**Hand-over note: hospital group visit**

The customer is a public hospital group that buys by tender. Its porters spend much of the day pushing patients between wards and clinics. It wants a self-driving power wheelchair for one rider, who can also steer it by hand. We expect 500 a year.

**What it has to do**
- Carry a 150 kg rider at 6 km/h, and climb 8 degree ramps fully loaded.
- Run 20 km on a charge. The system is 24 V, rated 650 W.
- Weigh 60 kg with its battery, since porters also load it into a van.
- Stay within 700 mm width and 1,100 mm length, and turn round in a corridor 1,800 mm wide.
- Clear a 50 mm kerb, and survive dropping off one.
- Notice people and obstacles in front, behind and at both sides.

**Riders and porters**
- Riders move across from a bed on either side. Many have weak legs and cannot twist far. The seat should be 450 to 550 mm high.
- They push down on an armrest with up to 1,000 N and pull back on it with 400 N.
- An emergency stop must be within the rider's reach.
- With a flat battery, a porter must be able to push the chair without tools.

**Site**
- Mostly indoors, with showers between buildings, spilled drinks and daily disinfectant.
- It must recharge overnight, within 8 hours, from their 24 V, 5 A chargers with three-pin XLR plugs.
- The tender asks for EN 12184, and for wheel and battery changes on site with hand tools.

**Cost and our shop**
This is a premium product, though price still earns points in the tender. We build mobility equipment with a small team that assembles by hand. At this volume only a limited set of tools will pay back.

# The design

## What ramp, kerb and rider ask

The pieces add up to about 69 kg, so I size for 219 kg with the rider, or 2,148 N.

- **Ramp:** 2,148 × (sin 8° + 0.015 rolling) = 331 N. On a 120 mm wheel radius that is 19.9 N m for each of two driven wheels.
- **Wheel loads:** the seat's axis is 190 mm ahead of the rear axle, on a 570 mm wheelbase. Each front wheel carries 2,148 × 190/570 / 2 = 358 N, and each rear wheel 716 N.
- **Kerb:** 358 N × (0.05 m fall + 0.016 m spring travel) = 24 J at each front wheel.

## Turning, driving and getting on

| Choice | Option | Result at the brief's limits |
|---|---|---|
| Front wheels | Steered, 45° lock | Outer corner sweeps about 1,120 mm radius; too wide for 1,800 mm |
| | Castors, 200 mm, 50 mm trail | Each sweeps a 300 mm circle; 100 mm is left for feet |
| | **Omni wheels** | No sweep; 328 mm between the fenders |
| Drive | Motor in the hub | Must give 19.9 N m itself |
| | Worm gear, about 65% efficient, 30:1 | Motor needs 1.02 N m, above its 0.9 rating |
| | **In-line planetary, 30:1, 90%** | Motor needs 0.74 N m |
| Arms | Lift off | Joystick and camera leads unplugged at every transfer |
| | Fold outward | 388 mm of arm swings into the bed |
| | **Swing 95° rearward** | Armrest stands behind the seat; its side is free |

The chair steers by the speed difference of its rear wheels. The front corners turn on a 770 mm radius about the middle of the rear axle, a 1,540 mm circle.

## Front wheels that roll sideways

Each wheel has twelve rollers, 30° apart. Their crowns lie on one 240 mm circle, and each small end nests towards the next large end. Between crowns the wheel dips only about 0.3 mm. A bracket reaches into each roller's hollow end, so no outer support interrupts the tread.

A short leading arm carries each wheel, toed in 4°. Its spring is 107 N/mm, preloaded by 3 mm. Over 15.9 mm of travel the force rises from 320 N to 2.0 kN and stores about 18 J. A rubber buffer must take the other 6 J over about the last 5 mm, or 1.2 kN on average and at least 2.4 kN at the end. At 10 mm across it can't: 2.4 kN / 79 mm² is 30 MPa, many times what soft rubber bears, so the arm strikes its steel stop.

## Rear drive line

| Item | Needed | Available |
|---|---|---|
| Motor, 8° ramp | 0.74 N m | 0.9 rated, 2.1 peak |
| Wheel torque | 19.9 N m | 24 rated, 55 peak |
| Gearbox | 55 N m peak | 60 N m |
| Key at 60 N m | 6 kN on 2.5 × 26 mm | 92 MPa |
| Outer 6004 bearing | 716 × 66/24 = 1.97 kN | about 5 kN static |
| 20 mm axle at that bearing | 716 N × 42 mm | 38 MPa |

At 6 km/h the motor turns 3,980 rpm, below its 4,400 rpm idle speed. A spring-applied brake holds 2 N m × 30 = 60 N m at the wheel.

Each brake has a lever sunk in a pocket at the tail. A finger lifts it to release the brake; gearbox and motor then turn with the wheel. A foot can only press it down, which applies the brake. A microswitch stops the chair driving with a lever up.

Anti-tip rollers stand 60 mm above the floor and touch at 18.5° of rearward tilt.

## Arms and seat

Each arm turns on a fixed 40 mm spindle with a 20 mm bore for its leads. A 12 mm pin locks it. A 400 N pull at 388 mm gives 155 N m, or 7.8 kN on the pin at the journal: 69 MPa in shear. The cast beam's neck below the armrest stays solid because the overhang twists it.

The seat swivels 20° each way, for riders who cannot twist. Further round, seat and back would near the arms. The lock pin enters closed holes in the column, so it also holds the seat down when the chair is lifted. With the pin pulled, the seat lifts out for the van. The cushion rests on a steel plate; the moulded pan below is only a cover.

## Materials and processes at 500 chairs

| Pieces | Material | Process and what it asks |
|---|---|---|
| Rails, cross tubes | S235 | Sawn box tube, jig-welded |
| Motor plates, cheeks | S235 | Laser-cut; close holes drilled |
| Tower sides, seat plate | S355 | Laser-cut, welded |
| Drive axles, spindles | 42CrMo4 | Turned, then milled or drilled |
| Rear rims, arm cores | A356-T6 | Sand-cast, drafted from mid-plane; stock on hub faces |
| Roller brackets, 12,000 a year | 42CrMo4 | Investment-cast, machined, hardened |
| Roller cores, 12,000 a year | A380 | Die-cast, bore reamed |
| Treads | Natural rubber | Moulded onto the cores |
| Body, hatch, fenders, pan, covers | PC-ABS | Injection-moulded, 3 mm walls, draft |
| Cushions, arm pads | Foam | Poured in shut moulds |
| Footplate, battery tray | 5052-H32 | Laser-cut and bent |

Only the rollers' numbers may pay for a die-casting tool and a wax die. Flat steel needs no stamping tool.

Motors, gearboxes, brakes, drivers, battery, computer, sensors, joystick, tyres and bearings are bought.

## Power, sensing and leads

The 24 V, 25 Ah pack slides onto a floating dock. At 650 W it gives 27 A. At most, two drivers at 30 A and the control board at 4 A draw 64 A, under the 70 A fuse. The console's stop button opens the contactor's coil circuit and both brakes' supply.

Two depth cameras look forward and a lidar looks back. Proximity switches allow driving only with both arms latched and the seat straight.

Arm leads pass through the spindles with their plugs on. They are clamped at the arm, gripped at the inner end, and twist in between.

## Building and servicing

1. Weld and coat the frame; fit drives, suspension and omni wheels.
2. Fit the computer, battery tray and belly pan with its electronics.
3. Lower the body; raise the rear wheels into their hoods; fit fenders and footplate.
4. Fit spindles and bench-built arms, then lower the seat into its column.
5. Slide in the battery and close the hatch.

With the chair raised and the stud out, a rear wheel moves 8.5 mm outward and drops, so the body stays on. The battery is behind two hatch screws and held by one thumb screw.

## Check against the tender

| Target | Verdict |
|---|---|
| 150 kg rider | To be tested; seat plate estimated at 243 MPa at its worst spot, in S355 |
| 6 km/h | Met on the level, where 0.07 N m leaves the motor about 4,270 rpm against 3,980; its speed falls with load, to about 4.5 km/h on the 8° ramp |
| 8° ramp | Met: 24 N m against 19.9. At 10° no continuous reserve is left |
| 20 km | To be tested; rolling alone takes 32 N × 20 km = 178 Wh of the pack's 600 |
| 24 V, 650 W | Fuse, contactor and dock suffice; the 8° ramp takes about 710 W at 4.5 km/h, or 30 A, and the control board up to 4 A more. That exceeds the rated 650 W, so the drivers must slow the climb unless the buyer allows it on ramps. A pack rated for just 650 W, or 27 A, would fall short, so ours is ordered for 40 A continuous and 70 A peak |
| 60 kg | Missed: about 69 kg. 9 kg must come out, first from the steel frame and seat; aluminium must be thicker there, since welding softens it, and what it still saves is to be worked out, at a higher price |
| 700 × 1,100 mm | Met: 638 × 940 |
| Turn in 1,800 mm | Met: 1,540 |
| 50 mm kerb | Clearance met at rest, 60 mm; driving up from rest missed: at the edge each rear wheel needs at least 716 N × 0.0975 m = 70 N m, against 55 peak, and a grip of 97.5/70 = 1.4, more than rubber gives, so the wheels must be larger, which takes still stronger motors and gearboxes; drop missed by estimate, to be tested once changed. Roller brackets estimated at 570 MPa under 2 kN, yield about 850, but 570 × 4.4/2 = 1,250 or more as the arm strikes its stop: the front needs enough spring travel to land without it, and room for that under the fenders. Each unsprung rear wheel lands with 36 J, yet its outer bearing allows only 5 × 24/66 = 1.8 kN there. Even if the tyre gave 20 mm, 2 × 36 J / 0.02 m = 3.6 kN would overload the inner one too, at 5 × 24/42 = 2.9 kN; larger ones are to be worked out for both |
| Obstacles all round | Missed: nothing watches the sides; each needs distance sensors that cover its full length and can stop the drive. The cameras point 32° down and the lidar scans one height, so the views ahead and behind are to be tested |
| Transfer from either side | Both arms swing clear; to be tested with riders, whose legs must pass over fenders 269 mm high, or more if the longer front travel raises them; if weak legs can't, front wheels and fenders must be lower, and still clear the 50 mm kerb |
| Seat 450 to 550 mm | Met: about 490 in the middle, 508 at the sides |
| Armrest 1,000 N down, 400 N back | To be tested; the core is estimated to bend about 5 mm |
| Stop within reach | Met: on the left arm's console |
| Push without power or tools | Two levers release the brakes by hand; the drag of gearboxes and motors is to be tested |
| Recharge in 8 h | Met: 25 Ah / 5 A = 5 h, plus taper |
| Showers, spills, disinfectant | To be tested |
| EN 12184 | To be tested |
| Wheel and battery change by hand tools | Met for battery and rear wheels. Missed in front: the bearings are pressed onto the stub axle, which must be turned for a sliding fit, as their inner rings stand still; a front wheel comes off only after its fender |
| 500 a year, premium price | Not shown: ten PC-ABS pieces each need an injection mould; whether these pay back, or some need cheaper tools, must be costed |

## Blind sides, hard landings and 9 kg too many

The model that follows has none of these changes yet. Side sensors, front travel, rear bearings, wheels and torque for the kerb, the stub axles' fit and the open tests, first the riders' trial over the fenders, hold up its release; the weight holds up the tender.

design.py (build123d, millimetres) builds the pieces and their assembly, and ends with product, the parts list, where each made piece names the folder of its shop programs. Its other words: bodies: what moves as one, the first standing still; joins: how the copies of a body hold; joints: a tree, each at 0 in the pose drawn; stops: copies that meet at the end of a range; couples: gears, screws, belts and cables; rolls: how it runs on the floor; springs: their two ends; cables: drawn only; order: each copy with the way it comes from, and how far; show: about six seconds of the product at work; along: threaded on before the wire is fixed; bends: pressed aside as the other moves; seat: steadied by a rider; carries: the load of its use; yearly: how many are made in a year; spec: the ratings, loads, sizes and flows of such a product; drives: what moves each axis; tools: tool points with their payload. Part 1 of 5:

FILE: design.py
"""Pathfynder smart wheelchair. x points to the rear, y to the rider's right, z up; the origin is on the floor under the rear axle."""
import math
from functools import cache

from build123d import *

# ---------------------------------------------------------------- main sizes
WHEEL_R, HALF_TRACK, FRONT_X, TOE = 120, 275, -570, 4
HUB_X, HUB_Z, ARM_Y, ARM_SWING = -180, 322, 248, 95
POST_X = -190
BACK_AT, BACK_LEAN = (3, 0, 500), 9.5
WALL, DRAFT, SEAM, BREAK = 3, 1.5, 0.5, 0.5  # mouldings; BREAK is the chamfer of turned edges
ROOT, NOTCH_LEAN = WALL / 2, 3  # the round in a moulding's inside corners, and the lean of a notch's edges, along which the mould shuts
SIDES = (-1, 1)  # left, right
CLEAR = {2.5: 2.9, 3: 3.4, 4: 4.5, 5: 5.5, 6: 6.6, 8: 9}

# ---------------------------------------------------------------- body
SKIRT_Z, BODY_TOP = 62, 388
# height, front, rear, half widths at the front, middle and rear, corners at the front and rear
BODY_ROWS = [(40, -355, 155, 275, 275, 216, 26, 70), (100, -353, 153, 273, 273, 214, 26, 70), (136, -352, 151, 268, 268, 210, 28, 72),
             (152, -336, 147, 230, 256, 204, 40, 76), (190, -308, 137, 194, 238, 192, 56, 80), (232, -294, 121, 168, 208, 178, 66, 85),
             (283, -283, 96, 148, 168, 156, 70, 88), (337, -273, 58, 131, 137, 128, 70, 85), (374, -267, 28, 120, 120, 112, 68, 78),
             (BODY_TOP, -265, 17, 115, 114, 106, 66, 74), (BODY_TOP, -251, 0, 100, 98, 90, 56, 62)]
REAR_HOOD = [(309, 96), (306, 116), (299, 133), (284, 148), (260, 157), (222, 160), (185, 157), (150, 145), (122, 128)]  # y, radius
REAR_ARCH_R, HOOD_BLEND, HOOD_SPREAD = 112, 45, 3
NICHE_W, NICHE_X, NICHE_Z = 68, -246, 329
DECK_SCREWS = [(POST_X + dx, y) for dx in (-35, 35) for y in (-70, 70)]
STAY_X, STAY_Y, STAY_Z = 46, 196, 242
HATCH_HALF, HATCH_TOP, HATCH_SCREW = (91, 85), 288, (70, 150)
POCKET_X, POCKET_HALF, POCKET_TOP = 124, 38, 133  # the freewheel levers lie sunk in the hatch, out of a foot's way
BOSS_D, BOSS_WALL, BOSS_Y = 58, 2, (122.5, 217.5)  # unglued, it is captive between the spindle's screws and the arm's stop pins
BOSS_BLEND, COLLAR_D, COLLAR_Y, COLLAR_LEAN = 6, 63, 153, 28  # the body swells into a collar round each pivot, whose rim leans with the wall

# ---------------------------------------------------------------- fenders and footplate
FRONT_HOOD = [(318, 98), (314, 115), (305, 129), (286, 142), (255, 149), (222, 146), (192, 134), (168, 117), (150, 98)]  # y, radius
FRONT_ARCH_R, FENDER_Y, FENDER_Z = 115, 164, 66
SILL_Y, SILL_TOP, SILL_X, SILL_BLEND = (211, 272), 139, -355, 12
FENDER_SCREWS, FENDER_HIGH = [(-598, 87), (-526, 87)], [(-604, 160), (-560, 110)]  # in the inner wall: two under the footplate, and two above it
CROWN_SCREW, SILL_SCREW = (-598, 196, 231), (-400, 254, 110)  # the feet of the bosses under the dome and in the sill
FOOT_X, FOOT_HALF, FOOT_T, FOOT_LIP, MAT_T, MAT_EDGE = (-645, -356), 163, 3, 23, 1.5, 14

# ---------------------------------------------------------------- welded frame
FRAME_Z, DECK_Z = 66, 96
RAIL, RAIL_X, RAIL_Y = (25, 40), (-510, -52), 220
TUBE_WALL, TUBE_R, CROSS, LIGHT = 2, 3, 30, 20
CROSS_X, FOOT_TUBE_X, BAY_TUBE_X, BAY_Z = (-375, -320, -140), (-622, -500), (-75, 75), 176
RIVET_NUT_Y, TAIL_NUT_Y, RIVET_NUT_D, PAN_SCREW_Y = 120, 92, 9, (-170, 0, 170)
PLATE, THIN, CHEEK_T = 6, 4, 8
PLATE_Y, CHEEK_Y = RAIL_Y - PLATE, 170
FORK_W = PLATE_Y - CHEEK_Y - CHEEK_T
TOWER_Y, TOWER_TOP, SHELF_Z, DECK_L = 96, 371, 290, 100
BRACE_T, BRACE_TOP = 3, (-265, 225)  # the plate that ties the tower's sides to the cross tube under them
PAD_T, PAD_D, SPINDLE_SCREWS = 8, 62, [(x, y) for x in (-22, 22) for y in (-8, 8)]
COMPUTER_AT, COMPUTER_SCREWS = (-205, 212), [(x, y) for x in (-40, 40) for y in (-40, 40)]
SHELF_SOCKETS, SHELF_THREAD = {"trunk": (22, 40), "latch": (40, 40)}, (8, 0.5)  # where each arm's leads plug in, from the column's axis
TIP_X, TIP_Z, TIP_Y = 195, 85, 130  # 60 over the floor, the rollers clear a kerb of 50; they meet the floor at 18.5 degrees
TIP_WHEEL = (0, [(50, 18)]), (0, [(10.2, 18)])

# ---------------------------------------------------------------- front suspension
PIVOT_X, SWING_Y, SWING_W, SWING_H, BUMP = -485, PLATE_Y - FORK_W / 2, FORK_W - 2.5, 36, 11.5
SWING_L = round(PIVOT_X - FRONT_X - (HALF_TRACK - SWING_Y) * math.tan(math.radians(TOE)), 1)
SPRING_D, SPRING_WIRE, SPRING_COILS, SPRING_L, SPRING_FREE, SPRING_POCKET = 30, 5.7, 7, 78, 81, 3  # 107 N/mm; it stores 18 J of the 24 J of a drop off a kerb
SPRING_Z = WHEEL_R + SWING_H / 2 - SPRING_POCKET
JACK, BUFFER, BUFFER_STUD = 4, (10, 15), 10  # how far the spring's screw pushes its cap down; the rubber buffer takes the last 4.5 mm of the bump
BRIDGE_Z = SPRING_Z + SPRING_L + 3 + JACK
# Turned pieces: outside, then bore, each as (start, [(diameter, end), ...]) along the axis.
PIVOT_D, SLEEVE_L = 14, FORK_W + PLATE + 0.5
PIVOT_SLEEVE = (0, [(PIVOT_D - 0.05, SLEEVE_L)]), (0, [(8.2, SLEEVE_L)])
CAP_NOSE, CAP_SOCKET = -52, -3
SPRING_CAP = (CAP_NOSE, [(BUFFER[0], -8), (18, 0), (SPRING_D - 1, 3)]), (CAP_SOCKET, [(8.5, 3)])
STUB_SHOULDER, STUB_D = -65, 24
STUB_AXLE = (-93, [(20.04, STUB_SHOULDER), (STUB_D, -26), (21, -20), (17.01, 11.8)]), (-8, [(10, 11.8)])

# ---------------------------------------------------------------- omni wheels; z points outward
ROLLERS, ROLLER_AXIS, ROLLER_LIP, ROLLER_TIP, RIBS, RIB_DEEP, RIB_FLANK, RIB_ROUND, GROOVE = 12, 91, 2, 50, 6, 1.8, 1.2, 2, 0.8
OMNI_PHASE = -2
FOOT_THICK, NECK_THICK, DRUM_R, OMNI_FLANGE_R, RUN_GAP = 12, 18, 42, 58, 1.5  # the brackets, and how far each stays from its two rollers
EYE, EYE_SEAT, EYE_WALL, ROLLER_PIN = (9, 27), 22, 4, 10  # the roller's shoulder screw is sunk into the eye, so that its thread isn't bent
FOOT_ANGLE, FOOT_BOLT_R, FOOT_PIN_R, FOOT_PIN_SPREAD, FOOT_PIN_D = -12.5, 48, 53, 7.5, 5  # a screw clamps each foot, and two spring pins locate it
OMNI_HUB = (-22, [(48, -16), (2 * OMNI_FLANGE_R, -6), (2 * DRUM_R, 5.8), (48, 16), (46.4, 19), (48, 24)]), (-22, [(34.98, -10), (30, 2), (34.98, 24)])
HUB_SPACER = (0, [(21, 12)]), (0, [(17.2, 12)])
CLAMP_RING_T = 3
CAP_R, CAP_Z, CAP_WALL = 67, (20, 29), 2.2
CORE_FLOOR, CORE_END, ROLLER_BORE = EYE[1] + 1.2, 45.8, 12  # a flanged bush goes in at each end
CORE_BACK = [(26.2, ROLLER_LIP), (25.9, 8), (19.5, 20), (15.6, 31), (10.2, 33), (9.6, CORE_END)]  # radius, along
CORE_HOLLOW = [(ROLLER_BORE / 2, CORE_END), (ROLLER_BORE / 2, CORE_FLOOR), (12.8, CORE_FLOOR), (15.7, 19), (22.9, 6), (24.5, ROLLER_LIP)]
NECK_FLANK = [(23.3, ROLLER_LIP - RUN_GAP), (21.5, 5.4), (14.3, 18.4), (11.5, EYE[1])]  # the bracket, where the core's hollow turns round it

# ---------------------------------------------------------------- rear drives; z is the distance from the chair's middle
TYRE_W, TYRE_LINE_R, RIM_W, RIM_BORE_R, RIM_HUB_R, SPOKES, SPOKE_T = 48, 92, 44, 67, 19, 6, 8
RIM_R, FLANGE_R, WELL_W = 74, 80, 35  # the tyre sits in a well between two flanges
WHEEL_SEAT, PILOT_END, STUD, STUD_THREAD = (253, 288), 257, (242, 312), 30  # with the stud out, the wheel comes off its pilot inside the hood
RIM_HUB = (-RIM_W / 2, [(2 * RIM_HUB_R, RIM_W / 2)]), (-RIM_W / 2, [(17, PILOT_END + 2 - HALF_TRACK), (12.5, WHEEL_SEAT[1] - HALF_TRACK), (26, RIM_W / 2)])
AXLE_FLANGE, DOWEL_D, DOWEL_L, DOWEL_PCD, DOWEL_OUT = 248.5, 6, 18, 28, 4  # three dowels in the wheel take its torque
AXLE = (163, [(19.98, 201.7), (19, 203), (20.01, 239), (25, AXLE_FLANGE), (40, WHEEL_SEAT[0]), (16.98, PILOT_END)]), (STUD[0] - 3, [(12, PILOT_END)])
KEY, KEY_L, KEY_AT, KEY_SEAT, KEY_DEEP, KEY_R = 6, 32, 180.5, 5.98, 3.5, 10  # DIN 6885 A in a P9 seat, on the axle's radius KEY_R
BORE_CLIP, BORE_CLIP_D = (201.15, 203), 44.5  # the groove of a DIN 472 circlip 42 x 1.75
HOUSING = (198, [(51.95, RAIL_Y), (84, 228), (52, 248)]), (198, [(41.98, 239), (37, 246), (30, 248)])
HOUSING_PCD, MOTOR_PCD, BRAKE_PCD, ENCODER_PCD = 66, 92, 60, 46
INNER_SPACER, OUTER_SPACER = ((0, [(25, 12)]), (0, [(20.2, 12)])), ((0, [(41.8, 12)]), (0, [(37, 12)]))
NUT_Z, NUT_H = WHEEL_SEAT[1] + 2.5, 14.4
AXLE_CAP = (NUT_Z + NUT_H, [(20, 319)]), (NUT_Z + NUT_H, [(12, STUD[1] + 0.5)])
GEARBOX_Z, MOTOR_Z, BRAKE_Z, ENCODER_Z, MOTOR_D, RATIO = 138, 60, 32, 14, 80, 30
# Each brake's release ring carries a lever that reaches into the hatch's pocket: down to drive, lifted level to push the chair, so a foot can only put the brake on
FREEWHEEL, RELEASE_Z, LEVER_Z, LEVER_X, LEVER_W, LEVER_T, LEVER_SCREWS, GRIP_L = 12, (37, 42), 25, (42, 150), 16, 4, [(50, 0), (64, 0)], 26

# ---------------------------------------------------------------- arms
ARM_W, HUB_R, HUB_IN, HUB_OUT, HUB_BLEND = 64, 44, 48, 44, 4
ARM_TOP, PAD_Z, PAD_X, ARM_TAIL = 710, 698, -324, -72
# x, z, how far the corner's round runs along its sides, radius of the edge
ARM_LOWER = [(PAD_X, ARM_TOP, 3, 4), (-293, PAD_Z, 6, 4), (ARM_TAIL, PAD_Z, 4, 4), (ARM_TAIL, 681, 6, 7), (-240, 672, 60, 7), (-345, 659, 12, 7), (-371, 644, 13, 7),
             (-376, 603, 22, 7), (-160, 362, 4, 10), (-150, 312, 6, 10), (-205, 296, 6, 24), (-243, 330, 20, 28), (-353, 478, 45, 28)]
ARM_FRONT = (-467, 662)
PLAIN_NOSE = [(*ARM_FRONT, 26, 27), (-436, ARM_TOP - 2, 26, 22), (-370, ARM_TOP, 24, 8)]
CONSOLE = [(*ARM_FRONT, 40, 28), (-541, 813, 20, 15), (-502, 813, 9, 8), (-436, ARM_TOP, 9, 8)]
SLOT_L, SLOT_W, SLOT_Z, PANE_T = 80, 15, 576, 2
BEZEL = 1.2  # the chamfer round the sensor slots and the camera's eye
PANEL_L, PANEL_W, PANEL_T, PANEL_Z = 100, 38, 3, 761.5
STOP_BUTTON_AT, DISPLAY_AT, SCREEN, PANEL_SCREWS = (36, 0), (-10, 0), (42, 24), [(-41, 0), (19.5, 0)]  # up the panel from its middle
POWER_AT, POWER_D = (-440, 692), 12  # the on/off switch, on the rider's side of the left arm
EYE_D, EYE_Z, EYE_TURN = 13, 699, 25
BROW_Z, BROW_L, BROW_DEEP = 717, 36, 1.2  # a shallow flat over the camera's eye, which ends in a level step
GRILLE_D, GRILLE_Z, GRILLE_PITCH = 1.5, 648, 4.5
LENS_D, LENS_LINE_D, LENS_POST, LED_D, LED_Z = 66, 58, 24, 58, 33.4
LENS_FLAT = 0.6  # a flat on the rim keeps the gate's vestige off the seat
STICK_X, STICK_PIVOT, STICK_HOLE, KNOB_D, KNOB_WALL, KNOB_Z = -385, 705, 22, 40, 2.2, (733, 751)
COVER_SCREWS = [(-223, 388), (-296, 468)]
PAD_SCREW_X, PAD_SCREW_Y = -278, 8  # under the pad, one in each half
KNEE_PEG, TAIL_PEG, CONSOLE_PEG, NOSE_PEG = (-410, 652), (-102, 689), (-520, 790), (-430, 693)
PEG_D, PEG_BOSS, PEG_SLOT = 2.8, 6, 1.6  # the knee's socket is round; the others are this much longer toward it, for the halves' shrinkage
CORE_W, CORE_WEB, CORE_HUB_R, CORE_HUB_L, CORE_BORE, CORE_TOP, STICK_SEAT = 28, 6, 40, 40, 44, 693, 686
CORE_OUTLINE = [(-436, STICK_SEAT, 10), (-352, STICK_SEAT, 5), (-332, CORE_TOP, 5), (-125, CORE_TOP, 3), (-125, 684, 3), (-240, 677.5, 50), (-347, 664.5, 12), (-376, 647, 14), (-381.5, 601, 24),
                (-172, 367, 8), (-170, 322, 4), (-200, 308, 4), (-236, 338, 14), (-340, 478, 20)]
# The neck under the knee is solid, since the overhanging armrest twists it; only the knee and the lower column are pocketed
CORE_POCKETS = ([(-366, 679, 4), (-354, 673, 3), (-383, 652, 8), (-390, 640, 4), (-426, 640, 4), (-439, 661, 10), (-431, 679, 8)],
                [(-298, 491, 12), (-200, 382, 16), (-235, 355, 16), (-323, 474, 12)])
# The leads leave the spindle toward COLUMN_ANGLE, pass a clamp on the core, and end in a terminal block on its web; along that line, and across it
COLUMN_ANGLE, CLAMP_AT, CLAMP_SCREW, CLAMP_RISE, LEAD_WAYS = 128, 50, 14, 8, {"trunk": (-2.5, 5), "usb": (3, 3.5)}  # across, diameter
TERMINALS, TERMINALS_AT, TERMINAL_SCREWS = (46, 22, 12), (125, 2), [(-18, 0), (18, 0)]
# The left core's horn, which carries the console: up the panel, and below its face
HORN_T, HORN_SCREW = 12, (5, 17.5)
HORN = [(-94, 33), (-56, 26), (25, 26), (25, PANEL_T), (14, PANEL_T), (14, 8.5), (-34, 8.5), (-34, PANEL_T), (-47, PANEL_T), (-54, 9), (-88, 9), (-94, 16)]
STOP_PIN, TONGUE, TONGUE_Y = 8, 15, 196
SPINDLE_Y, SPINDLE_HEAD, SPINDLE_END, JOURNAL, WAY_D = TOWER_Y + THIN + PAD_T, 226.5, 270.5, 40, 20  # the cables run straight through it
SPINDLE = (SPINDLE_Y - 4, [(25.95, SPINDLE_Y), (57.9, SPINDLE_Y + 8), (32, TONGUE_Y), (53.3, SPINDLE_HEAD), (JOURNAL - 0.05, SPINDLE_END)]), (SPINDLE_Y - 4, [(WAY_D, SPINDLE_END)])
END_WASHER_T, END_PCD, FRICTION_D, FRICTION_T = 3, 31, 46, 1.5

# ---------------------------------------------------------------- latches of arms and seat; z runs from the barrel's nose outward
LATCH_NOSE, LATCH_SEAT, LATCH_L, LATCH_TRAVEL, LATCH_AF, LATCH_D, LATCH_OUT = JOURNAL / 2 + 0.5, 16, 34, 7, 22, 12, 6.5
BARREL_D, BARREL_PITCH, LATCH_STEM, STEM_THREAD = 18, 1.5, 6, 10
LATCH_SPRING_Z, LATCH_SPRING_L, LATCH_SPRING_FREE, LATCH_SPRING_D, LATCH_WIRE = 15, 15, 22, 11.5, 0.9
LATCH_FLOOR = LATCH_SPRING_Z + LATCH_SPRING_L
LATCH_RELIEF = BARREL_D - 2.3, 2 * BARREL_PITCH  # the thread runs out in this groove, so that the shoulder seats
LATCH_BARREL = ((0, [(BARREL_D, LATCH_SEAT - LATCH_RELIEF[1]), (LATCH_RELIEF[0], LATCH_SEAT), (LATCH_AF / math.cos(math.pi / 6), LATCH_L)]),
                (0, [(LATCH_D + 0.1, LATCH_FLOOR), (LATCH_STEM + 0.2, LATCH_L)]))
LATCH_PIN = (-LATCH_OUT, [(LATCH_D, LATCH_SPRING_Z), (9, LATCH_FLOOR - LATCH_TRAVEL), (LATCH_STEM, LATCH_L + STEM_THREAD)]), None
HEAD_D, HEAD_Z, LOCK_D = 64, (384, 421), 7  # the seat column's head, and the nose that enters one of its three holes
LOCK_PIN = (-LATCH_OUT, [(LOCK_D, 0), *LATCH_PIN[0][1]]), None
LOCK_NOSE, LOCK_Z, LOCK_KNOB, LOCK_ROD_D, GUIDE_Y, GUIDE_W = HEAD_D / 2 + 0.5, 413, 145, 10, 140, 20
SWITCH_D, SWITCH_L, SWITCH_GAP, SWITCH_IN = 4, 15, 0.8, 2.5  # a proximity switch looks at the flank of each pin, this far from its tip, and sees it only when it is home
LATCH_KNOB = (0, [(12, 6), (22, 16)]), (0, [(LATCH_STEM, STEM_THREAD + 1.5)])
LOCK_ROD = (0, [(LOCK_ROD_D, LOCK_KNOB - LATCH_L), (LATCH_STEM, LOCK_KNOB - LATCH_L + STEM_THREAD)]), LATCH_KNOB[1]

# ---------------------------------------------------------------- seat
SEAT_PLAN = [(-386, 0), (-386, 78), (-368, 160), (-288, 196), (-160, 192), (-60, 178), (-8, 170), (-6, 110), (2, 0)]  # half, from the front
PAN_RIM = [(-420, 436), (-388, 449), (-360, 458), (-290, 467), (-200, 468), (40, 468)]  # x, z
PAN_Z, BOWL_X, NECK_D, NECK_WALL, NECK_Z = 394, -160, 70, 2, BODY_TOP + 2.5
SCOOP_X, SCOOP_W, SCOOP_Z = -232, 80, 404  # a shallow step in the pan's underside, before its neck
CUSHION_TOP, CUSHION_GAP = 489, 1  # the cushion lies on steel alone, clear of the pan's rim
SEAT_Z, SEAT_T, SEAT_SCREWS = 448, 3, [(x, s * y) for x, y in ((-340, 36), (-262, 164), (-104, 164), (-26, 110)) for s in SIDES]
SEAT_PLATE = [(-374, 181, 100), (-170, 183, 400), (-13, 163, 36)]  # it lies under the whole cushion: x, y, radius
SEAT_WINDOWS = [(-338, 0, 38, 44), (-264, 0, 60, 84), (-112, 0, 66, 84), (-42, 0, 30, 84), (-262, 110, 58, 54), (-190, 104, 36, 44), (-112, 106, 62, 48)]  # x, y, length, width
COLUMN_Z = (280, 428)
COLUMN = (COLUMN_Z[0], [(50, HEAD_Z[0]), (HEAD_D, HEAD_Z[1]), (50, COLUMN_Z[1])]), (COLUMN_Z[0], [(39, 305), (38, 380), (39, COLUMN_Z[1])])
SEAT_SHAFT = (COLUMN_Z[0], [(34.93, COLUMN_Z[1] + 2), (54, SEAT_Z), (40, SEAT_Z + SEAT_T)]), (COLUMN_Z[0], [(22, SEAT_Z + SEAT_T)])
WEB_X, WEB_Z, WEB_HALF, LUG_T = 27, 414, 172, 12
RIB_X, RIB_Z, RIB_HALF, RIB_T = (-305, -72), 419, 156, 3  # two ribs carry the plate's corners to the hoop
SWIVEL, SWIVEL_PIN, SWIVEL_PIN_Z = 20, 6, 420  # as far as seat and back clear the arms
HOOP_D, HOOP_WALL, HOOP_Y, HOOP_BEND, HOOP_FRONT, HOOP_TOP = 22, 2.5, 64, 46, -332, 340

# ---------------------------------------------------------------- back, in its own frame: x through it, z up along it
BACK_HALF, BACK_LOW, BACK_TOP, BACK_SAG, BACK_DEEP, BACK_RIM, BACK_PAD_LOW = 167, -78, 400, 32, 84, 6, -4
BACK_PLATE_X, BACK_T, BACK_PLATE_Z, BACK_PLATE_HALF = 49, 4, (50, 320), 105
BACK_SCREWS = [(y, z) for y in (-32, 32) for z in (75, 285)]
HANDLE_D, HANDLE_Y, HANDLE_BEND, HANDLE_LEAN, HANDLE_FOOT, HANDLE_L = 20, 88, 54, 21, 170, 231
HANDLE_LIFT, HANDLE_TOE, HANDLE_SCREWS = 7, -56, [(s * HANDLE_Y, up) for s in SIDES for up in (-42, 2)]  # each leg bends into a foot that lies along the back plate

# ---------------------------------------------------------------- trays and electrics
TRAY_T, BELLY_X, BELLY_HALF = 2, (-340, -120), 212
TRAY_X, TRAY_HALF, EAR_Y, EAR_L = (-116, 116), 73, (32, 86), 78
BATTERY, BATTERY_X, BATTERY_SCREW, DOCK_SCREWS = (176, 148, 92), -90, (100, 50), [(-20, 208), (20, 208)]
LIDAR_X, LIDAR_SCREWS, LIDAR_Z = 110, [(104, -23), (104, 23)], 149
SOCKET_AT, SOCKET_D, SOCKET_SCREWS = (58, 118), 24, [(-9.5, 12), (9.5, -12)]  # three-pin XLR, D-size cut-out
BOARD, BOARD_AT, BOARD_T, BOARD_Z = (110, 150), (-230, 0), 1.6, FRAME_Z + 6
BOARD_HOLES = [(x, y) for x in (-50, 50) for y in (-70, 0, 70)]
# The board's cover stands on a foam gasket; the leads leave it through a slit foam block in its rear wall.
COVER, COVER_WALL, GASKET_T, GASKET_W, SEAL = (138, 160, 48), 2, 2, 8, (8, 132, 45)
COVER_BOSSES = [(x, y) for x in (-45, 45) for y in (-87, 87)]
DRIVER_AT, DRIVER_SCREWS = (-255, 152), [(x, y) for x in (-35, 35) for y in (-35, 35)]
CONTACTOR_AT, FUSE_Z, SWITCHGEAR_SCREWS = (-182, -152), 248, [(0, -30), (0, 30)]  # the fuse box stands over the dock, and faces the hatch
DRIVER, CONTACTOR, FUSE, COMPUTER, DOCK = (84, 84, 34), (40, 72, 48), (30, 72, 26), (100, 100, 40), (54, 24, 28)
DOCK_PIN_Y, DOCK_PIN_D, DOCK_PIN_L = 20, 6, 14
# Middles of the keyed plugs on the two boards.
BOARD_PLUGS = {"supply": (26, 66), "contactor": (26, -66), "left driver": (-22, -66), "right driver": (-22, 66), "left brake": (46, -46), "right brake": (46, 46),
               "left encoder": (46, -22), "right encoder": (46, 22), "left arm": (-46, -44), "right arm": (-46, 44), "computer": (0, 66), "battery": (0, -66),
               "left latch": (-46, -19), "right latch": (-46, 19), "seat lock": (-14, -52)}
LAMP_PLUG = 156  # degrees round the hub, at the radius LENS_POST
# Where each lead passes the foam block: y, z, diameter.
EXITS = {"supply": (60, 100, 3), "return": (56, 107, 3), "computer": (40, 107, 5), "battery": (-56, 107, 3), "contactor": (-60, 100, 4), "precharge": (-51, 107, 2),
         "seat lock": (15, 107, 3),
         **{f"{side} {name}": (s * y, z, d) for s, side in zip(SIDES, ("left", "right"))
            for name, y, z, d in (("driver", 8, 107, 4), ("encoder", 22, 100, 4), ("latch", 28, 107, 3), ("arm", 34, 100, 5), ("brake", 46, 100, 4))}}


# ================================================================ shaping helpers
def cosd(angle):
    return math.cos(math.radians(angle))


def sind(angle):
    return math.sin(math.radians(angle))


def circle_of(diameter, count, start=0):
    return [(diameter / 2 * cosd(start + 360 * k / count), diameter / 2 * sind(start + 360 * k / count)) for k in range(count)]


def around(half):
    """A closed outline from its right half, anticlockwise."""
    return [(u, -v) for u, v in half] + half[-2:0:-1]


def spans(a, b, c, d):
    """The Bezier points of the smooth span that the control points b and c guide."""
    return [(a + b * 4 + c) / 6, (b * 2 + c) / 3, (b + c * 2) / 3, (b + c * 4 + d) / 6]


def skin(rings, wall=0, up=(0, 0, 1), level=False):
    """A smooth solid guided by rings of control points; the first ring is its flat mouth, the last its flat crown. With a wall: the room inside, which may run level into its crown."""
    rings, up = [[Vector(p) for p in ring] for ring in rings], Vector(up)
    last, count = len(rings) - 1, len(rings[0])
    sense = math.copysign(1, (rings[0][0] - rings[0][count // 2]).cross(rings[0][count // 4] - rings[0][count // 2]).dot(up))

    def outward(k, i):
        here = rings[k][i]
        along = (rings[k][(i + 1) % count] - here).normalized() + (here - rings[k][i - 1]).normalized()
        way = along.cross(rings[min(k + 1, last)][i] - rings[max(k - 1, 0)][i]).normalized() * sense
        if level and k == last - 1:
            return way + up * (1 - way.dot(up))
        return up if k == last else way + up * (0.5 - way.dot(up)) if k == 0 else way

    net = [[p - outward(k, i) * wall for i, p in enumerate(ring)] for k, ring in enumerate(rings)]
    net = [[a * 2 - b for a, b in zip(net[0], net[1])], *net, [a * 2 - b for a, b in zip(net[-1], net[-2])]]
    curves = [[spans(*(ring[(i + j) % count] for j in range(4))) for i in range(count)] for ring in net]
    faces = [Face.make_bezier_surface([spans(*column) for column in zip(*(curves[k + j][i] for j in range(4)))]) for k in range(last) for i in range(count)]
    lids = [Face(Wire([Edge.make_bezier(*span) for span in curves[k]])) for k in (1, -2)]
    return Solid(Shell(faces + lids)).fix()


def slab(outline, height, wall=0, draft=DRAFT, foot=0):
    """A drafted plate on XY with rounded corners and a rounded top edge. outline: (x, y, run of the corner, edge radius), clockwise. With a wall: the room inside."""
    spots = [Vector(c[0], c[1]) for c in outline]
    ways = [(b - a).normalized() for a, b in zip(spots, spots[1:] + spots[:1])]
    turns = [math.atan2(-ways[i - 1].cross(way).Z, ways[i - 1].dot(way)) for i, way in enumerate(ways)]
    slope, top, nets = math.tan(math.radians(draft)), height - wall, []
    for level in range(4):
        corners, runs = [], []
        for i, (_, _, run, edge) in enumerate(outline):
            edge = max(edge - wall, 1)
            z = (foot, top - edge, top, top)[level]
            inset, mid = wall + z * slope + edge * (level == 3), (ways[i - 1] + ways[i]).normalized()
            corners.append(spots[i] + Vector(mid.Y, -mid.X) * (inset / math.cos(turns[i] / 2)) + Vector(0, 0, z))
            runs.append(max(run - inset * math.tan(turns[i] / 2), 1))
        nets.append([(c + (corners[i - 1] - c).normalized() * runs[i], c, c + (corners[(i + 1) % len(corners)] - c).normalized() * runs[i]) for i, c in enumerate(corners)])
    faces, rims = [], {0: [], 3: []}
    for i, turn in enumerate(turns):
        for rows, along in (([[net[i - 1][2], net[i][0]] for net in nets], (1, 1)), ([list(net[i]) for net in nets], (1, math.cos(turn / 2), 1))):
            for part, across in ((rows[:2], (1, 1)), (rows[1:], (1, math.sqrt(0.5), 1))):
                faces.append(Face.make_bezier_surface(part, [[a * b for b in along] for a in across]))
            for level, rim in rims.items():
                rim.append(Edge.make_bezier(*rows[level], weights=list(along)))
    return Solid(Shell(faces + [Face(Wire(rim)) for rim in rims.values()])).fix()


def hood(profile, wall):
    """A wheel's hood about the y axis: the profile (y, radius) swung over the top, and run down in two spreading legs."""
    line, sweep = Edge.make_spline(profile), 90 - HOOD_SPREAD
    points = [line @ (k / 12) + (line % (k / 12)).rotate(Axis.Z, 90) * wall for k in range(13)]
    with BuildSketch(Plane.YZ) as section:
        with BuildLine():
            Spline(points)
            Polyline(points[-1], (points[-1].X, 0), (points[0].X, 0), points[0])
        make_face()
    with BuildPart() as part:
        revolve(section.sketch.rotate(Axis.Y, -sweep), Axis.Y, 2 * sweep)
        for s in SIDES:
            extrude(section.sketch.rotate(Axis.Y, s * sweep), 90 + wall, (s * cosd(sweep), 0, -sind(sweep)))
        with Locations((0, (points[0].X + points[-1].X) / 2, -50)):
            Box(40, points[0].X - points[-1].X, 110)
    return part.part


def hollowed(outer, room, mouth):
    """The shell between an outer form and the room inside it, open at the plane mouth; it lies on the side to which that faces."""
    bodies = [body.split(mouth, Keep.TOP) for body in (outer, room)]
    lids = [max((f for f in body.faces().filter_by(GeomType.PLANE) if abs(mouth.to_local_coords(f.center()).Z) < 1e-4), key=lambda f: f.area) for body in bodies]
    walls = [f for body, lid in zip(bodies, lids) for f in body.faces() if not f.is_same(lid)]
    return Solid(Shell(walls + [Face(lids[0].outer_wire(), [lids[1].outer_wire()])])).fix()


def recessed(form, recess, wall, lip=0):
    """A form with a recess, whose mouth is rounded by lip. With a wall: the room inside, whose corner round that mouth is rounded."""
    with BuildPart() as part:
        add(form)
        add(recess, mode=Mode.SUBTRACT)
        if wall or lip:
            near, skins = recess.bounding_box(), (recess.shell(), form.shell())
            fillet(part.edges().filter_by(lambda e: near.min.X < (p := e @ 0.5).X < near.max.X and abs(p.Y) < near.max.Y and all(s.distance_to(p) < 0.01 for s in skins)), ROOT if wall else lip)
    return part.part


def above(z):
    return Solid.make_box(3000, 3000, 1500, Plane((-1500, -1500, z)))


def post(at, d, length, way=(0, 0, 1), draft=1):
    """A boss, or the pin that cores one: d across at its tip at, and growing by the draft along way."""
    plane = Plane(at, z_dir=way)
    return Solid.make_cone(d / 2, d / 2 + length * math.tan(math.radians(draft)), length, plane) if draft else Solid.make_cylinder(d / 2, length, plane)


def contour(steps, bore=False):
    """The points (radius, z) along a turned outside or bore, with its standing edges broken."""
    z, rows = steps
    points, way = [], 1 if bore else -1
    for k, (d, end) in enumerate(rows):
        near = [rows[j][0] if 0 <= j < len(rows) else None for j in (k - 1, k + 1)]
        first, last = (other is None or way * (other - d) >= 4 * BREAK and (d > 15 or not bore) for other in near)
        points += [(d / 2 + way * BREAK, z), (d / 2, z + BREAK)] if first else [(d / 2, z)]
        points += [(d / 2, end - BREAK), (d / 2 + way * BREAK, end)] if last else [(d / 2, end)]
        z = end
    return points


def turned(sizes):
    """The half section of a turned piece; a blind bore ends flat."""
    outside, bore = sizes
    start, end = outside[0], outside[1][-1][1]
    with BuildSketch(Plane.XZ) as section:
        Polygon((0, start), *contour(outside), (0, end), align=None)
        if bore:
            points = contour(bore, True)
            points = points if bore[0] == start else [(points[1][0], bore[0]), *points[2:]]
            points = points if bore[1][-1][1] == end else [*points[:-2], (points[-2][0], bore[1][-1][1])]
            Polygon((0, points[0][1]), *points, (0, points[-1][1]), align=None, mode=Mode.SUBTRACT)
    return section.sketch


def lathed(sizes):
    with BuildPart() as part:
        revolve(turned(sizes), Axis.Z)
    return part.part


def ring(outside, bore, length, z=0):
    with BuildPart() as part:
        with BuildSketch(Plane.XY.offset(z)):
            Circle(outside / 2)
            Circle(bore / 2, mode=Mode.SUBTRACT)
        extrude(amount=length)
    return part.part


def folded(base, thickness, flanges):
    """A sheet with square flanges, bent at a radius of one thickness. A flange: start and end of its root (the base lies to the left), 1 up or -1 down, its outline."""
    with BuildPart() as part:
        extrude(base, thickness, (0, 0, 1))
        for start, end, way, outline in flanges:
            a, along = Vector(start), Vector(end) - Vector(start)
            out, up = Vector(along.Y, -along.X).normalized(), Vector(0, 0, thickness)
            centre = a + up * (2 if way > 0 else -1)
            revolve(Face(Wire.make_polygon([a, a + along, a + along + up, a + up])), Axis(centre, along * -way), 90)
            leg = Plane(centre + out * thickness, x_dir=along, z_dir=out * way)
            extrude(leg.from_local_coords(outline), thickness, out)
    return part.part


def tab(width, length, holes=()):
    """A flange's outline with rounded tips; holes: (along, up, diameter)."""
    with BuildSketch() as outline:
        Rectangle(width, length, align=Align.MIN)
        fillet(outline.vertices().group_by(Axis.Y)[-1], 3)
        for u, v, d in holes:
            with Locations((u, v)):
                Circle(d / 2, mode=Mode.SUBTRACT)
    return outline.sketch


# ================================================================ body, hatch and fenders: moulded PC-ABS
@cache
def tower_form(wall):
    rings = []
    for z, front, rear, wf, wm, wr, rf, rr in BODY_ROWS:
        half = [(front, 0), (front, (wf - rf) * 0.6), (front, wf - rf), (front, wf), (front + rf, wf + (wm - wf) * 0.2), (-160, wm),
                (rear - rr - 30, (wm + wr) / 2), (rear - 10, wr), (rear, wr - rr), (rear, 0)]
        rings.append([(x, y, z) for x, y in around(half)])
    return skin(rings, wall, level=True)


def rear_hood(wall):
    return hood(REAR_HOOD, wall).moved(Location((0, 0, WHEEL_R)))


def pivot_collar():
    rim = Plane((HUB_X, COLLAR_Y, HUB_Z), z_dir=(0, cosd(COLLAR_LEAN), sind(COLLAR_LEAN)))
    return post((HUB_X, COLLAR_Y + 20, HUB_Z), COLLAR_D - 1, 55, (0, -1, 0)).split(rim, Keep.BOTTOM)


def niche(wall):
    with BuildPart() as part:
        with BuildSketch(Plane.XY.offset(NICHE_Z - wall)):
            with Locations((NICHE_X - 50, 0)):
                RectangleRounded(100 + 2 * wall, NICHE_W + 2 * wall, 8 + wall)
        extrude(amount=80, taper=-2)
        fillet(part.edges().group_by(Axis.Z)[0], ROOT + wall)
    return part.part


@cache
def body_form(wall):
    """The tower with both rear hoods and the pivots' collars blended in, and the niche in its brow."""
    floor = above(SKIRT_Z - 6 - wall)
    right = rear_hood(wall) & floor
    with BuildPart() as part:
        add(tower_form(wall))
        add(floor, mode=Mode.INTERSECT)
        add([right, right.mirror(Plane.XZ)])
        joints = part.edges().filter_by(GeomType.BSPLINE).filter_by(lambda e: (p := e @ 0.5).Z > SKIRT_Z - 5 and right.distance_to((p.X, abs(p.Y), p.Z)) < 0.01)
        fillet([e for e in joints if tower_form(wall).shell().distance_to(e @ 0.5) < 0.01], HOOD_BLEND + wall)
        if not wall:
            add([pivot_collar(), pivot_collar().mirror(Plane.XZ)])
            fillet(part.edges().filter_by(GeomType.BSPLINE).filter_by(lambda e: math.hypot((p := e @ 0.5).X - HUB_X, p.Z - HUB_Z) < COLLAR_D / 2 + 1 and tower_form(0).shell().distance_to(p) < 0.01), BOSS_BLEND)
    return recessed(part.part, niche(wall), wall)


def hatch_room(gap):
    """The hatch's outline, run through the rear wall"""
    low, high = HATCH_HALF
    with BuildPart() as part:
        with BuildSketch(Plane.YZ.offset(60)) as outline:
            Polygon((gap - low, 50), (low - gap, 50), (high - gap, HATCH_TOP - gap), (gap - high, HATCH_TOP - gap), align=None)
            fillet(outline.vertices().group_by(Axis.Y)[-1], 16 - gap)
        extrude(amount=120)
    return part.part


@cache
def body_notches():
    """All that is open toward the floor."""
    r = REAR_ARCH_R
    with BuildPart() as part:
        with BuildSketch(Plane.XZ.offset(-244)):
            with BuildLine():
                Polyline((-r - 18, 76), (-152, 50), (180, 50), (180, 84), (r + 17, 104))
                TangentArc((r + 17, 104), (r, WHEEL_R + 4), tangent=(-1, 0.4))
                ThreePointArc((r, WHEEL_R + 4), (0, WHEEL_R + r - 1), (-r - 2, WHEEL_R + 6))
                Line((-r - 2, WHEEL_R + 6), (-r - 4, 100))
                TangentArc((-r - 4, 100), (-r - 18, 76), tangent=(-0.08, -1))
            make_face()
        extrude(amount=-80)
        with BuildSketch(Plane.YZ.offset(-370)):  # for the rail
            with Locations((RAIL_Y + RAIL[0] / 2, 50)):
                Trapezoid(RAIL[0] + 10, FRAME_Z + RAIL[1] - 47, 90 - NOTCH_LEAN, align=(Align.CENTER, Align.MIN))
        extrude(amount=35)
        with BuildSketch(Plane.YZ.offset(135)):  # for the anti-tip arm
            with Locations((TIP_Y + PLATE / 2, 50)):
                Trapezoid(PLATE + 8, 74, 88.5, align=(Align.CENTER, Align.MIN))
        extrude(amount=30)
        mirror(about=Plane.XZ)
        add(hatch_room(0))
    return part.part


def body_bosses():
    """Four bosses that stand on the frame's deck, and one under each hood for its stay"""
    stay = post((STAY_X, STAY_Y, STAY_Z), 8.5, 40) & rear_hood(WALL / 2)
    stay -= post((STAY_X, STAY_Y, STAY_Z + 25), 2.95, 26, (0, 0, -1), 0.5)
    return [*(post((x, y, TOWER_TOP), 13, BODY_TOP - TOWER_TOP - 1) for x, y in DECK_SCREWS), stay, stay.mirror(Plane.XZ)]


def body_wells():
    """The openings in the crown: for the seat column and four screws"""
    wells = [post((x, y, TOWER_TOP + 2.5), 8.5, 20) + post((x, y, TOWER_TOP - 1), CLEAR[4], 5, draft=0) for x, y in DECK_SCREWS]
    return [post((POST_X, 0, BODY_TOP - 5), HEAD_D + 4, 10), *wells]


def body_ports(length=90):
    return [post((HUB_X, s * 100, HUB_Z), BOSS_D + 1, length, (0, s, 0), 0.6) for s in SIDES]


def make_body_shell():
    with BuildPart() as part:
        add(hollowed(body_form(0), body_form(WALL), Plane.XY.offset(SKIRT_Z)))
        add(body_bosses())
        add([body_notches(), *body_wells(), *body_ports()], mode=Mode.SUBTRACT)
    return part.part


EAR_X = TRAY_X[1] + 2 * TRAY_T


def lever_pocket(wall):
    """Open toward the floor, where a finger hooks under the levers."""
    with BuildPart() as part:
        with BuildSketch(Plane.YZ.offset(POCKET_X - wall)):
            with Locations((0, POCKET_TOP + wall)):
                RectangleRounded(2 * (POCKET_HALF + wall), POCKET_TOP - SKIRT_Z + 10 + 2 * wall, 5 + wall, align=(Align.CENTER, Align.MAX))
        extrude(amount=36 + wall, taper=-NOTCH_LEAN)
        fillet(part.edges().group_by(Axis.X)[0], ROOT + wall)
    return part.part


@cache
def hatch_form(wall):
    return recessed(tower_form(wall), lever_pocket(wall), wall, ROOT + WALL)


@cache
def hatch_inside():
    """The room behind the hatch, less two screw bosses with rounded roots."""
    bosses = [post((EAR_X, s * HATCH_SCREW[0], HATCH_SCREW[1]), 16, 40, (1, 0, 0)) for s in SIDES]
    with BuildPart() as part:
        add(hatch_form(WALL))
        add(bosses, mode=Mode.SUBTRACT)
        fillet(part.edges(Select.LAST).filter_by(GeomType.BSPLINE).filter_by(lambda e: any(b.distance_to(e @ 0.5) < 0.01 for b in bosses)), ROOT)
    return part.part


def hatch_wells():
    """Screw wells, the lidar's slit, the charge plug's port, and the freewheel levers' slots."""
    with BuildPart() as part:
        with BuildSketch(Plane.YZ.offset(134)):
            with Locations((0, LIDAR_Z)):
                SlotOverall(96, 16)
            with Locations(SOCKET_AT):
                Circle(13)
        extrude(amount=30, taper=-1)
        with BuildSketch(Plane.YZ.offset(POCKET_X - WALL - 1)):
            with Locations(*((s * (LEVER_Z + LEVER_T / 2), WHEEL_R - 16) for s in SIDES)):
                RectangleRounded(LEVER_T + 5, 54, 3)
        extrude(amount=WALL + 2, taper=-1)
        for s in SIDES:
            add(post((EAR_X + 2.5, s * HATCH_SCREW[0], HATCH_SCREW[1]), 11, 40, (1, 0, 0)))
            add(post((EAR_X - 1, s * HATCH_SCREW[0], HATCH_SCREW[1]), CLEAR[5], 5, (1, 0, 0), 0))
    return part.part


def make_battery_hatch():
    with BuildPart() as part:
        add(hollowed(hatch_form(0), hatch_inside(), Plane.XY.offset(SKIRT_Z)))
        add(hatch_room(SEAM), mode=Mode.INTERSECT)
        add(hatch_wells(), mode=Mode.SUBTRACT)
    return part.part


def make_pivot_boss():
    return ring(BOSS_D, BOSS_D - 2 * BOSS_WALL, BOSS_Y[1] - BOSS_Y[0], BOSS_Y[0])


FENDER_FOOT = FENDER_Z - WHEEL_R


@cache
def fender_form(wall):
    """The right fender about its axle: a dome with a flat inner cheek, and the sill that runs back to the body."""
    cheek, foot = Plane((0, FENDER_Y + wall, DECK_Z - WHEEL_R), x_dir=(1, 0, 0), z_dir=(0, cosd(1), -sind(1))), FENDER_FOOT - 8 - wall
    with BuildPart() as part:
        add(hood(FRONT_HOOD, wall))
        split(bisect_by=cheek)
        add(above(foot), mode=Mode.INTERSECT)
        fillet(part.faces().filter_by(GeomType.PLANE).sort_by(Axis.Y)[0].edges().sort_by(Axis.Z)[1:], 20 - wall)
        with BuildSketch(Plane.YZ.offset(100)) as sill:
            with Locations((sum(SILL_Y) / 2, foot)):
                Trapezoid(SILL_Y[1] - SILL_Y[0] - 2 * wall, SILL_TOP - FENDER_Z + 8, 89, align=(Align.CENTER, Align.MIN))
            fillet(sill.vertices().group_by(Axis.Y)[-1].sort_by(Axis.X)[-1], 28 - wall)
            fillet(sill.vertices().group_by(Axis.Y)[-1].sort_by(Axis.X)[0], 8 - wall)
        extrude(amount=SILL_X - FRONT_X - 90 + wall)
        fillet(part.edges().filter_by(lambda e: 120 < (p := e @ 0.5).X < 170 and p.Z > foot + 1 and e.geom_type != GeomType.CIRCLE and abs((e % 0.5).X) < 0.9 and SILL_Y[0] - 1 < p.Y < SILL_Y[1] + 1
                                      and p.Z < SILL_TOP - WHEEL_R + 1 and sill.sketch.wire().distance_to((100, p.Y, p.Z)) < 0.01), SILL_BLEND + wall)
    return part.part


@cache
def fender_notches():
    r = FRONT_ARCH_R
    with BuildPart() as part:
        with BuildSketch(Plane.XZ.offset(-281)):
            with BuildLine():
                ThreePointArc((-r - 2, 4), (-2, r), (r - 2, 4))
                Polyline((r - 2, 4), (r + 2, -40), (r + 40, -70), (-r - 5, -70), (-r - 2, 4))
            make_face()
        extrude(amount=-50)
        with BuildSketch(Plane.YZ.offset(-70)) as notch:  # bares the tread for kerbs
            Polygon((216, -70), (330, -70), (330, 34), (241, 2), (237, -48), align=None)
            fillet(notch.vertices().sort_by_distance((241, 2))[0], 14)
            fillet(notch.vertices().sort_by_distance((237, -48))[0], 12)
        extrude(amount=-110)
        with BuildSketch(Plane.XZ.offset(-FENDER_Y + 5)):  # for the foot tubes
            with Locations(*((x - FRONT_X, -70) for x in FOOT_TUBE_X)):
                Trapezoid(LIGHT + 8, DECK_Z - WHEEL_R + 71, 90 - NOTCH_LEAN, align=(Align.CENTER, Align.MIN))
        extrude(amount=-12)
        with BuildSketch(Plane.XZ.offset(-SILL_Y[0] + 5)):  # for the front cross tube
            with Locations((CROSS_X[0] - FRONT_X + 10, -70)):
                Trapezoid(CROSS + 28, DECK_Z - WHEEL_R + 71, 90 - NOTCH_LEAN, align=(Align.CENTER, Align.MIN))
        extrude(amount=-14)
        with Locations((SILL_X - FRONT_X, sum(SILL_Y) / 2, -20)):
            Box(30, 90, 100, align=(Align.MIN, Align.CENTER, Align.CENTER))
    return part.part


@cache
def fender_bosses():
    """One stands on a stay of the inner cheek, the other on a lug of the rail"""
    feet = [(Vector(foot) - (FRONT_X, 0, WHEEL_R), depth) for foot, depth in ((CROWN_SCREW, 18.5), (SILL_SCREW, 23))]
    return [(post(foot, 8, 40, draft=0.5) & fender_form(WALL / 2)) - post(foot + (0, 0, depth), 3, depth + 1, (0, 0, -1), 0.5) for foot, depth in feet]


@cache
def make_right_fender():
    with BuildPart() as part:
        add(fender_form(0))
        add([fender_form(WALL), fender_notches()], mode=Mode.SUBTRACT)
        add(above(FENDER_FOOT), mode=Mode.INTERSECT)
        add(fender_bosses())
        for x, z in FENDER_SCREWS + FENDER_HIGH:
            with Locations(Plane((x - FRONT_X, FENDER_Y, z - WHEEL_R), z_dir=(0, -1, 0))):
                Hole(CLEAR[4] / 2, 8)
    return part.part


def make_left_fender():
    with BuildPart() as part:
        mirror(make_right_fender(), Plane.XZ)
    return part.part


FOOT_SCREWS = [(x, s * RIVET_NUT_Y) for x in FOOT_TUBE_X for s in SIDES]


def footplate_sheet():
    front, rear = FOOT_X[0] + 2 * FOOT_T, FOOT_X[1]
    half = [(front, FOOT_HALF), (-463, FOOT_HALF), (-449, 165), (-432, 187), (-421, SILL_Y[0] - 0.5), (rear, SILL_Y[0] - 0.5)]
    with BuildSketch() as base:
        Polygon(*((x, -y) for x, y in half), *half[::-1], align=None)
        with Locations(*FOOT_SCREWS):
            Circle(CLEAR[6] / 2, mode=Mode.SUBTRACT)
    return base.sketch, FOOT_T, [((front, FOOT_HALF), (front, -FOOT_HALF), -1, tab(2 * FOOT_HALF, FOOT_LIP - 2 * FOOT_T))]


def make_footplate():
    return folded(*footplate_sheet())


def make_foot_mat():
    with BuildPart() as part:
        with BuildSketch():
            with Locations(((FOOT_X[0] + FOOT_X[1]) / 2 + MAT_EDGE, 0)):
                RectangleRounded(FOOT_X[1] - FOOT_X[0] - 4 * MAT_EDGE + 8, 2 * (FOOT_HALF - MAT_EDGE), 12)
            with Locations(*FOOT_SCREWS[2:]):
                Circle(6.5, mode=Mode.SUBTRACT)
        extrude(amount=MAT_T)
    return part.part

# ================================================================ arms; they lie on their seam about the hub: y runs up, z to the rider's left
def on_arm(x, z, off=0):
    return Vector(x - HUB_X, z - HUB_Z, off)


def on_edge(low, high, z):
    """A frame on the arm's seam at height z, between two corners: x runs up along the edge, z points out of the arm."""
    a, b = on_arm(*low[:2]), on_arm(*high[:2])
    way = (b - a).normalized()
    out = Vector(-way.Y, way.X) * (1 if low is ARM_LOWER[-1] or low[:2] == ARM_FRONT else -1)
    return Plane(a + (b - a) * ((z - low[1]) / (high[1] - low[1])), x_dir=way, z_dir=out)


SLOT_PLANE, PANEL_PLANE = on_edge(ARM_LOWER[-1], ARM_FRONT, SLOT_Z), on_edge(CONSOLE[-1], CONSOLE[-2], PANEL_Z)


def on_horn(up, below):
    return PANEL_PLANE.from_local_coords((up, 0, -below))


def on_round(seam, radius=27.6):
    """A frame on the arm's rounded front, turned outward from the frame seam."""
    look = seam.z_dir * cosd(EYE_TURN) + Vector(0, 0, sind(EYE_TURN))
    return Plane(seam.origin + Vector(0, 0, 2) + (look - seam.z_dir) * radius, x_dir=seam.x_dir, z_dir=look)


EYE_PLANE, GRILLE_PLANE = on_round(on_edge(CONSOLE[0], CONSOLE[1], EYE_Z)), on_round(on_edge(ARM_LOWER[-1], ARM_FRONT, GRILLE_Z))
GRILLE = [GRILLE_PLANE.from_local_coords((u * GRILLE_PITCH, v * GRILLE_PITCH, 1)) for u in range(-2, 3) for v in (-1.5, -0.5, 0.5, 1.5) if abs(u * v) < 3]


@cache
def arm_form(console, outer, wall):
    """Half an arm: the barrel of its hub, and the column and armrest that grow from it."""
    outline = [(x - HUB_X, z - HUB_Z, run, edge) for x, z, run, edge in ARM_LOWER + (CONSOLE if console else PLAIN_NOSE)]
    barrel, foot = (HUB_OUT if outer else HUB_IN) - wall, -1 - wall / 3
    with BuildPart() as part:
        with BuildSketch(Plane.YZ) as side:
            Polygon((0, foot), (wall - HUB_R - 1, foot), (wall - HUB_R + 1, barrel), (0, barrel), align=None)
            fillet(side.vertices().group_by(Axis.Y)[-1].sort_by(Axis.X)[0], 8 - wall)
        revolve(axis=Axis.Z)
        add(slab(outline, ARM_W / 2, wall, foot=foot))
        around_barrel = part.edges().filter_by(lambda e: abs(math.hypot((p := e @ 0.5).X, p.Y) - HUB_R + wall) < 1.2 and p.Z > 0)
        fillet([e for e in around_barrel if e.geom_type == GeomType.BSPLINE or abs((e @ 0.5).Z - ARM_W / 2 + wall) < 0.01], HUB_BLEND + wall)
    return part.part


def panel_outline(gap):
    """The console's window, or with a gap its panel; both ends lean away from the seam"""
    tip, half = PANEL_L / 2 - gap, PANEL_W / 2 - gap
    corner = tip - half * math.tan(math.radians(NOTCH_LEAN))
    with BuildSketch() as outline:
        Polygon((tip, 0), (corner, half), (-corner, half), (-tip, 0), (-corner, -half), (corner, -half), align=None)
        fillet(outline.vertices().filter_by(lambda v: abs(v.Y) > 1), 6)
    return outline.sketch


@cache
def arm_notches(console):
    """What is open toward the seam: the pane's seat, and the ways for latch, console and joystick."""
    with BuildPart() as part:
        for inset, depth in ((0, PANE_T + BEZEL / 2), (2, WALL + 2)):
            with BuildSketch(SLOT_PLANE):
                SlotOverall(SLOT_L - 2 * inset, SLOT_W - 2 * inset)
            extrude(amount=-depth)
        with BuildSketch(SLOT_PLANE.offset(-BEZEL)):
            SlotOverall(SLOT_L, SLOT_W)
        extrude(amount=BEZEL + 4, taper=-50)
        add(post((HUB_R - 8, 0, 0), 27, 14, (1, 0, 0), 0))
        if console:
            with BuildSketch(PANEL_PLANE.offset(4)):
                add(panel_outline(0))
            extrude(amount=-WALL - 6)
            add(post(on_arm(STICK_X, ARM_TOP - 6), STICK_HOLE, 10, (0, 1, 0), 0))
    return part.part


def cover_screws(console):
    """Where screws draw the halves onto the core, and half its thickness there."""
    return [(on_arm(*spot), CORE_WEB / 2) for spot in COVER_SCREWS] + [(on_horn(*HORN_SCREW), HORN_T / 2)] * console


def arm_pegs(console):
    """Where pegs keep the halves in line, and how far the bosses stop short of the seam."""
    return [(KNEE_PEG, CORE_WEB / 2), (TAIL_PEG, 0), (CONSOLE_PEG if console else NOSE_PEG, 0)]


def peg_post(spot, z, d, length, draft):
    """A socket's boss, or the pin that cores it, from z outward: round at the knee, elsewhere drawn out toward it."""
    toward = Vector(KNEE_PEG) - Vector(spot)
    with BuildPart() as part:
        with BuildSketch(Plane.XY.shift_origin(on_arm(*spot)).offset(z)):
            if toward.length:
                SlotCenterToCenter(PEG_SLOT, d, math.degrees(math.atan2(toward.Y, toward.X)))
            else:
                Circle(d / 2)
        extrude(amount=length, taper=-draft)
    return part.part


def arm_bosses(console, outer):
    """Screw bosses and peg sockets in the outer half; wells and pegs in the inner"""
    solids, top = [], ARM_W / 2 - 1
    for spot, half in cover_screws(console):
        boss = post(spot + (0, 0, half), 7 if outer else 11.5, top - half)
        solids.append(boss - post(spot + (0, 0, 27), 2.4, 28 - half, (0, 0, -1), 0.5) if outer else boss)
    for spot, short in arm_pegs(console):
        if outer:
            boss = peg_post(spot, short, PEG_BOSS, top - short, 0.5) & arm_form(console, outer, WALL / 2)
            solids.append(boss - (peg_post(spot, short - 1, PEG_D + 0.3, top, -0.5) & arm_form(console, outer, WALL)))
        else:
            boss = post(on_arm(*spot, short), PEG_BOSS, top - short, draft=0.5) & arm_form(console, outer, WALL / 2)
            solids.append(boss + post(on_arm(*spot, -short - 7), PEG_D, 2 * short + 8, draft=0))
    return solids


def console_brow():
    edge = on_edge(CONSOLE[0], CONSOLE[1], BROW_Z)
    foot, corner = (edge.from_local_coords(spot) for spot in ((-BROW_L, 0, 0.4), (0, 0, -BROW_DEEP)))
    with BuildPart() as part:
        with BuildSketch():
            Polygon(*((p.X, p.Y) for p in (foot, corner, corner - (5, 0), foot - (5, 0))), align=None)
        extrude(amount=ARM_W / 3, dir=(0, 0, 1), taper=-DRAFT)
    return part.part


def arm_wells(console, outer):
    """What the outside shows: the console's brow, and the lens seat, or the screw wells and the holes for the pivot boss and the on/off switch."""
    brow = [console_brow()] * console
    if outer:
        return [post((0, 0, HUB_OUT - PANE_T), LENS_D + 0.2, 5) + post((0, 0, HUB_OUT - 5), LENS_D - 6, 4), *brow]
    wells = [post(spot + (0, 0, half + 2.5), 7, 30, draft=0.5) + post(spot + (0, 0, half - 1), 3.9, 5, draft=0) for spot, half in cover_screws(console)]
    return [post((0, 0, HUB_IN - 5), BOSS_D + 2.5, 8), *wells, *brow] + [post(on_arm(*POWER_AT, ARM_W / 2 - WALL - 1), POWER_D + 0.1, 6)] * console


PAD_SCREW = Plane(on_arm(PAD_SCREW_X, PAD_Z + 1, PAD_SCREW_Y), z_dir=(0, -1, 0))


def arm_cover(console, outer):
    with BuildPart() as part:
        add(hollowed(arm_form(console, outer, 0), arm_form(console, outer, WALL), Plane.XY))
        add(arm_bosses(console, outer))
        add([arm_notches(console), *arm_wells(console, outer), post(PAD_SCREW.origin, CLEAR[4], WALL + 2, PAD_SCREW.z_dir, 0)], mode=Mode.SUBTRACT)
        if console and outer:
            add(post(EYE_PLANE.offset(-6).origin, EYE_D, 10, EYE_PLANE.z_dir, 0), mode=Mode.SUBTRACT)
            add(post(EYE_PLANE.offset(-BEZEL - 1).origin, EYE_D - 2, 5, EYE_PLANE.z_dir, 45), mode=Mode.SUBTRACT)
            add([post(spot, GRILLE_D, 7, -GRILLE_PLANE.z_dir, 0) for spot in GRILLE], mode=Mode.SUBTRACT)
    return part.part


def make_left_outer_cover():
    return arm_cover(True, True)


def make_left_inner_cover():
    with BuildPart() as part:
        mirror(arm_cover(True, False), Plane.XY)
    return part.part


def make_right_inner_cover():
    return arm_cover(False, False)


def make_right_outer_cover():
    with BuildPart() as part:
        mirror(arm_cover(False, True), Plane.XY)
    return part.part


PAD_OUTLINE = [(PAD_X + 7, -30.5, 2, 2), (PAD_X + 7, 30.5, 2, 2), (-280, 31, 10, 6), (ARM_TAIL - 1, 31, 9, 6), (ARM_TAIL - 1, -31, 9, 6), (-280, -31, 10, 6)]


def pad_form():
    return slab([(x - HUB_X, y, run, edge) for x, y, run, edge in PAD_OUTLINE], ARM_TOP - PAD_Z + 1, draft=2, foot=-1)


def pad_bed():
    """The step in the arm on which the pad lies, and the room for two screw heads."""
    with BuildPart() as part:
        with BuildSketch(Plane.XZ):
            Polygon((PAD_X - HUB_X - 10, 13), (-294 - HUB_X, 0), (ARM_TAIL - HUB_X + 20, 0), (ARM_TAIL - HUB_X + 20, -20), (PAD_X - HUB_X - 10, -20), align=None)
        extrude(amount=50, both=True)
        add([post((PAD_SCREW_X - HUB_X, s * PAD_SCREW_Y, 2.6), 8.5, 3, (0, 0, -1), 5) for s in SIDES])
    return part.part


def make_arm_pad():
    with BuildPart() as part:
        add(pad_form())
        add(pad_bed(), mode=Mode.SUBTRACT)
    return part.part


def make_sensor_window():
    with BuildPart() as part:
        with BuildSketch():
            SlotOverall(SLOT_L - 0.4, SLOT_W - 0.4)
        extrude(amount=PANE_T)
    return part.part


def make_console_panel():
    with BuildPart() as part:
        with BuildSketch():
            add(panel_outline(0.2))
            with Locations(STOP_BUTTON_AT):
                Circle(8.1, mode=Mode.SUBTRACT)
            with Locations(DISPLAY_AT):
                RectangleRounded(SCREEN[0] + 0.4, SCREEN[1] + 0.4, 1, mode=Mode.SUBTRACT)
            with Locations(*PANEL_SCREWS):
                Circle(CLEAR[4] / 2, mode=Mode.SUBTRACT)
        extrude(amount=PANEL_T)
    return part.part


def lens_posts():
    """Two posts that carry the LED board"""
    foot = LED_Z + BOARD_T
    return [post((0, s * LENS_POST, foot), 4.5, HUB_OUT - foot - 1) - post((0, s * LENS_POST, foot - 1), 1.7, 7.5, draft=0) for s in SIDES]
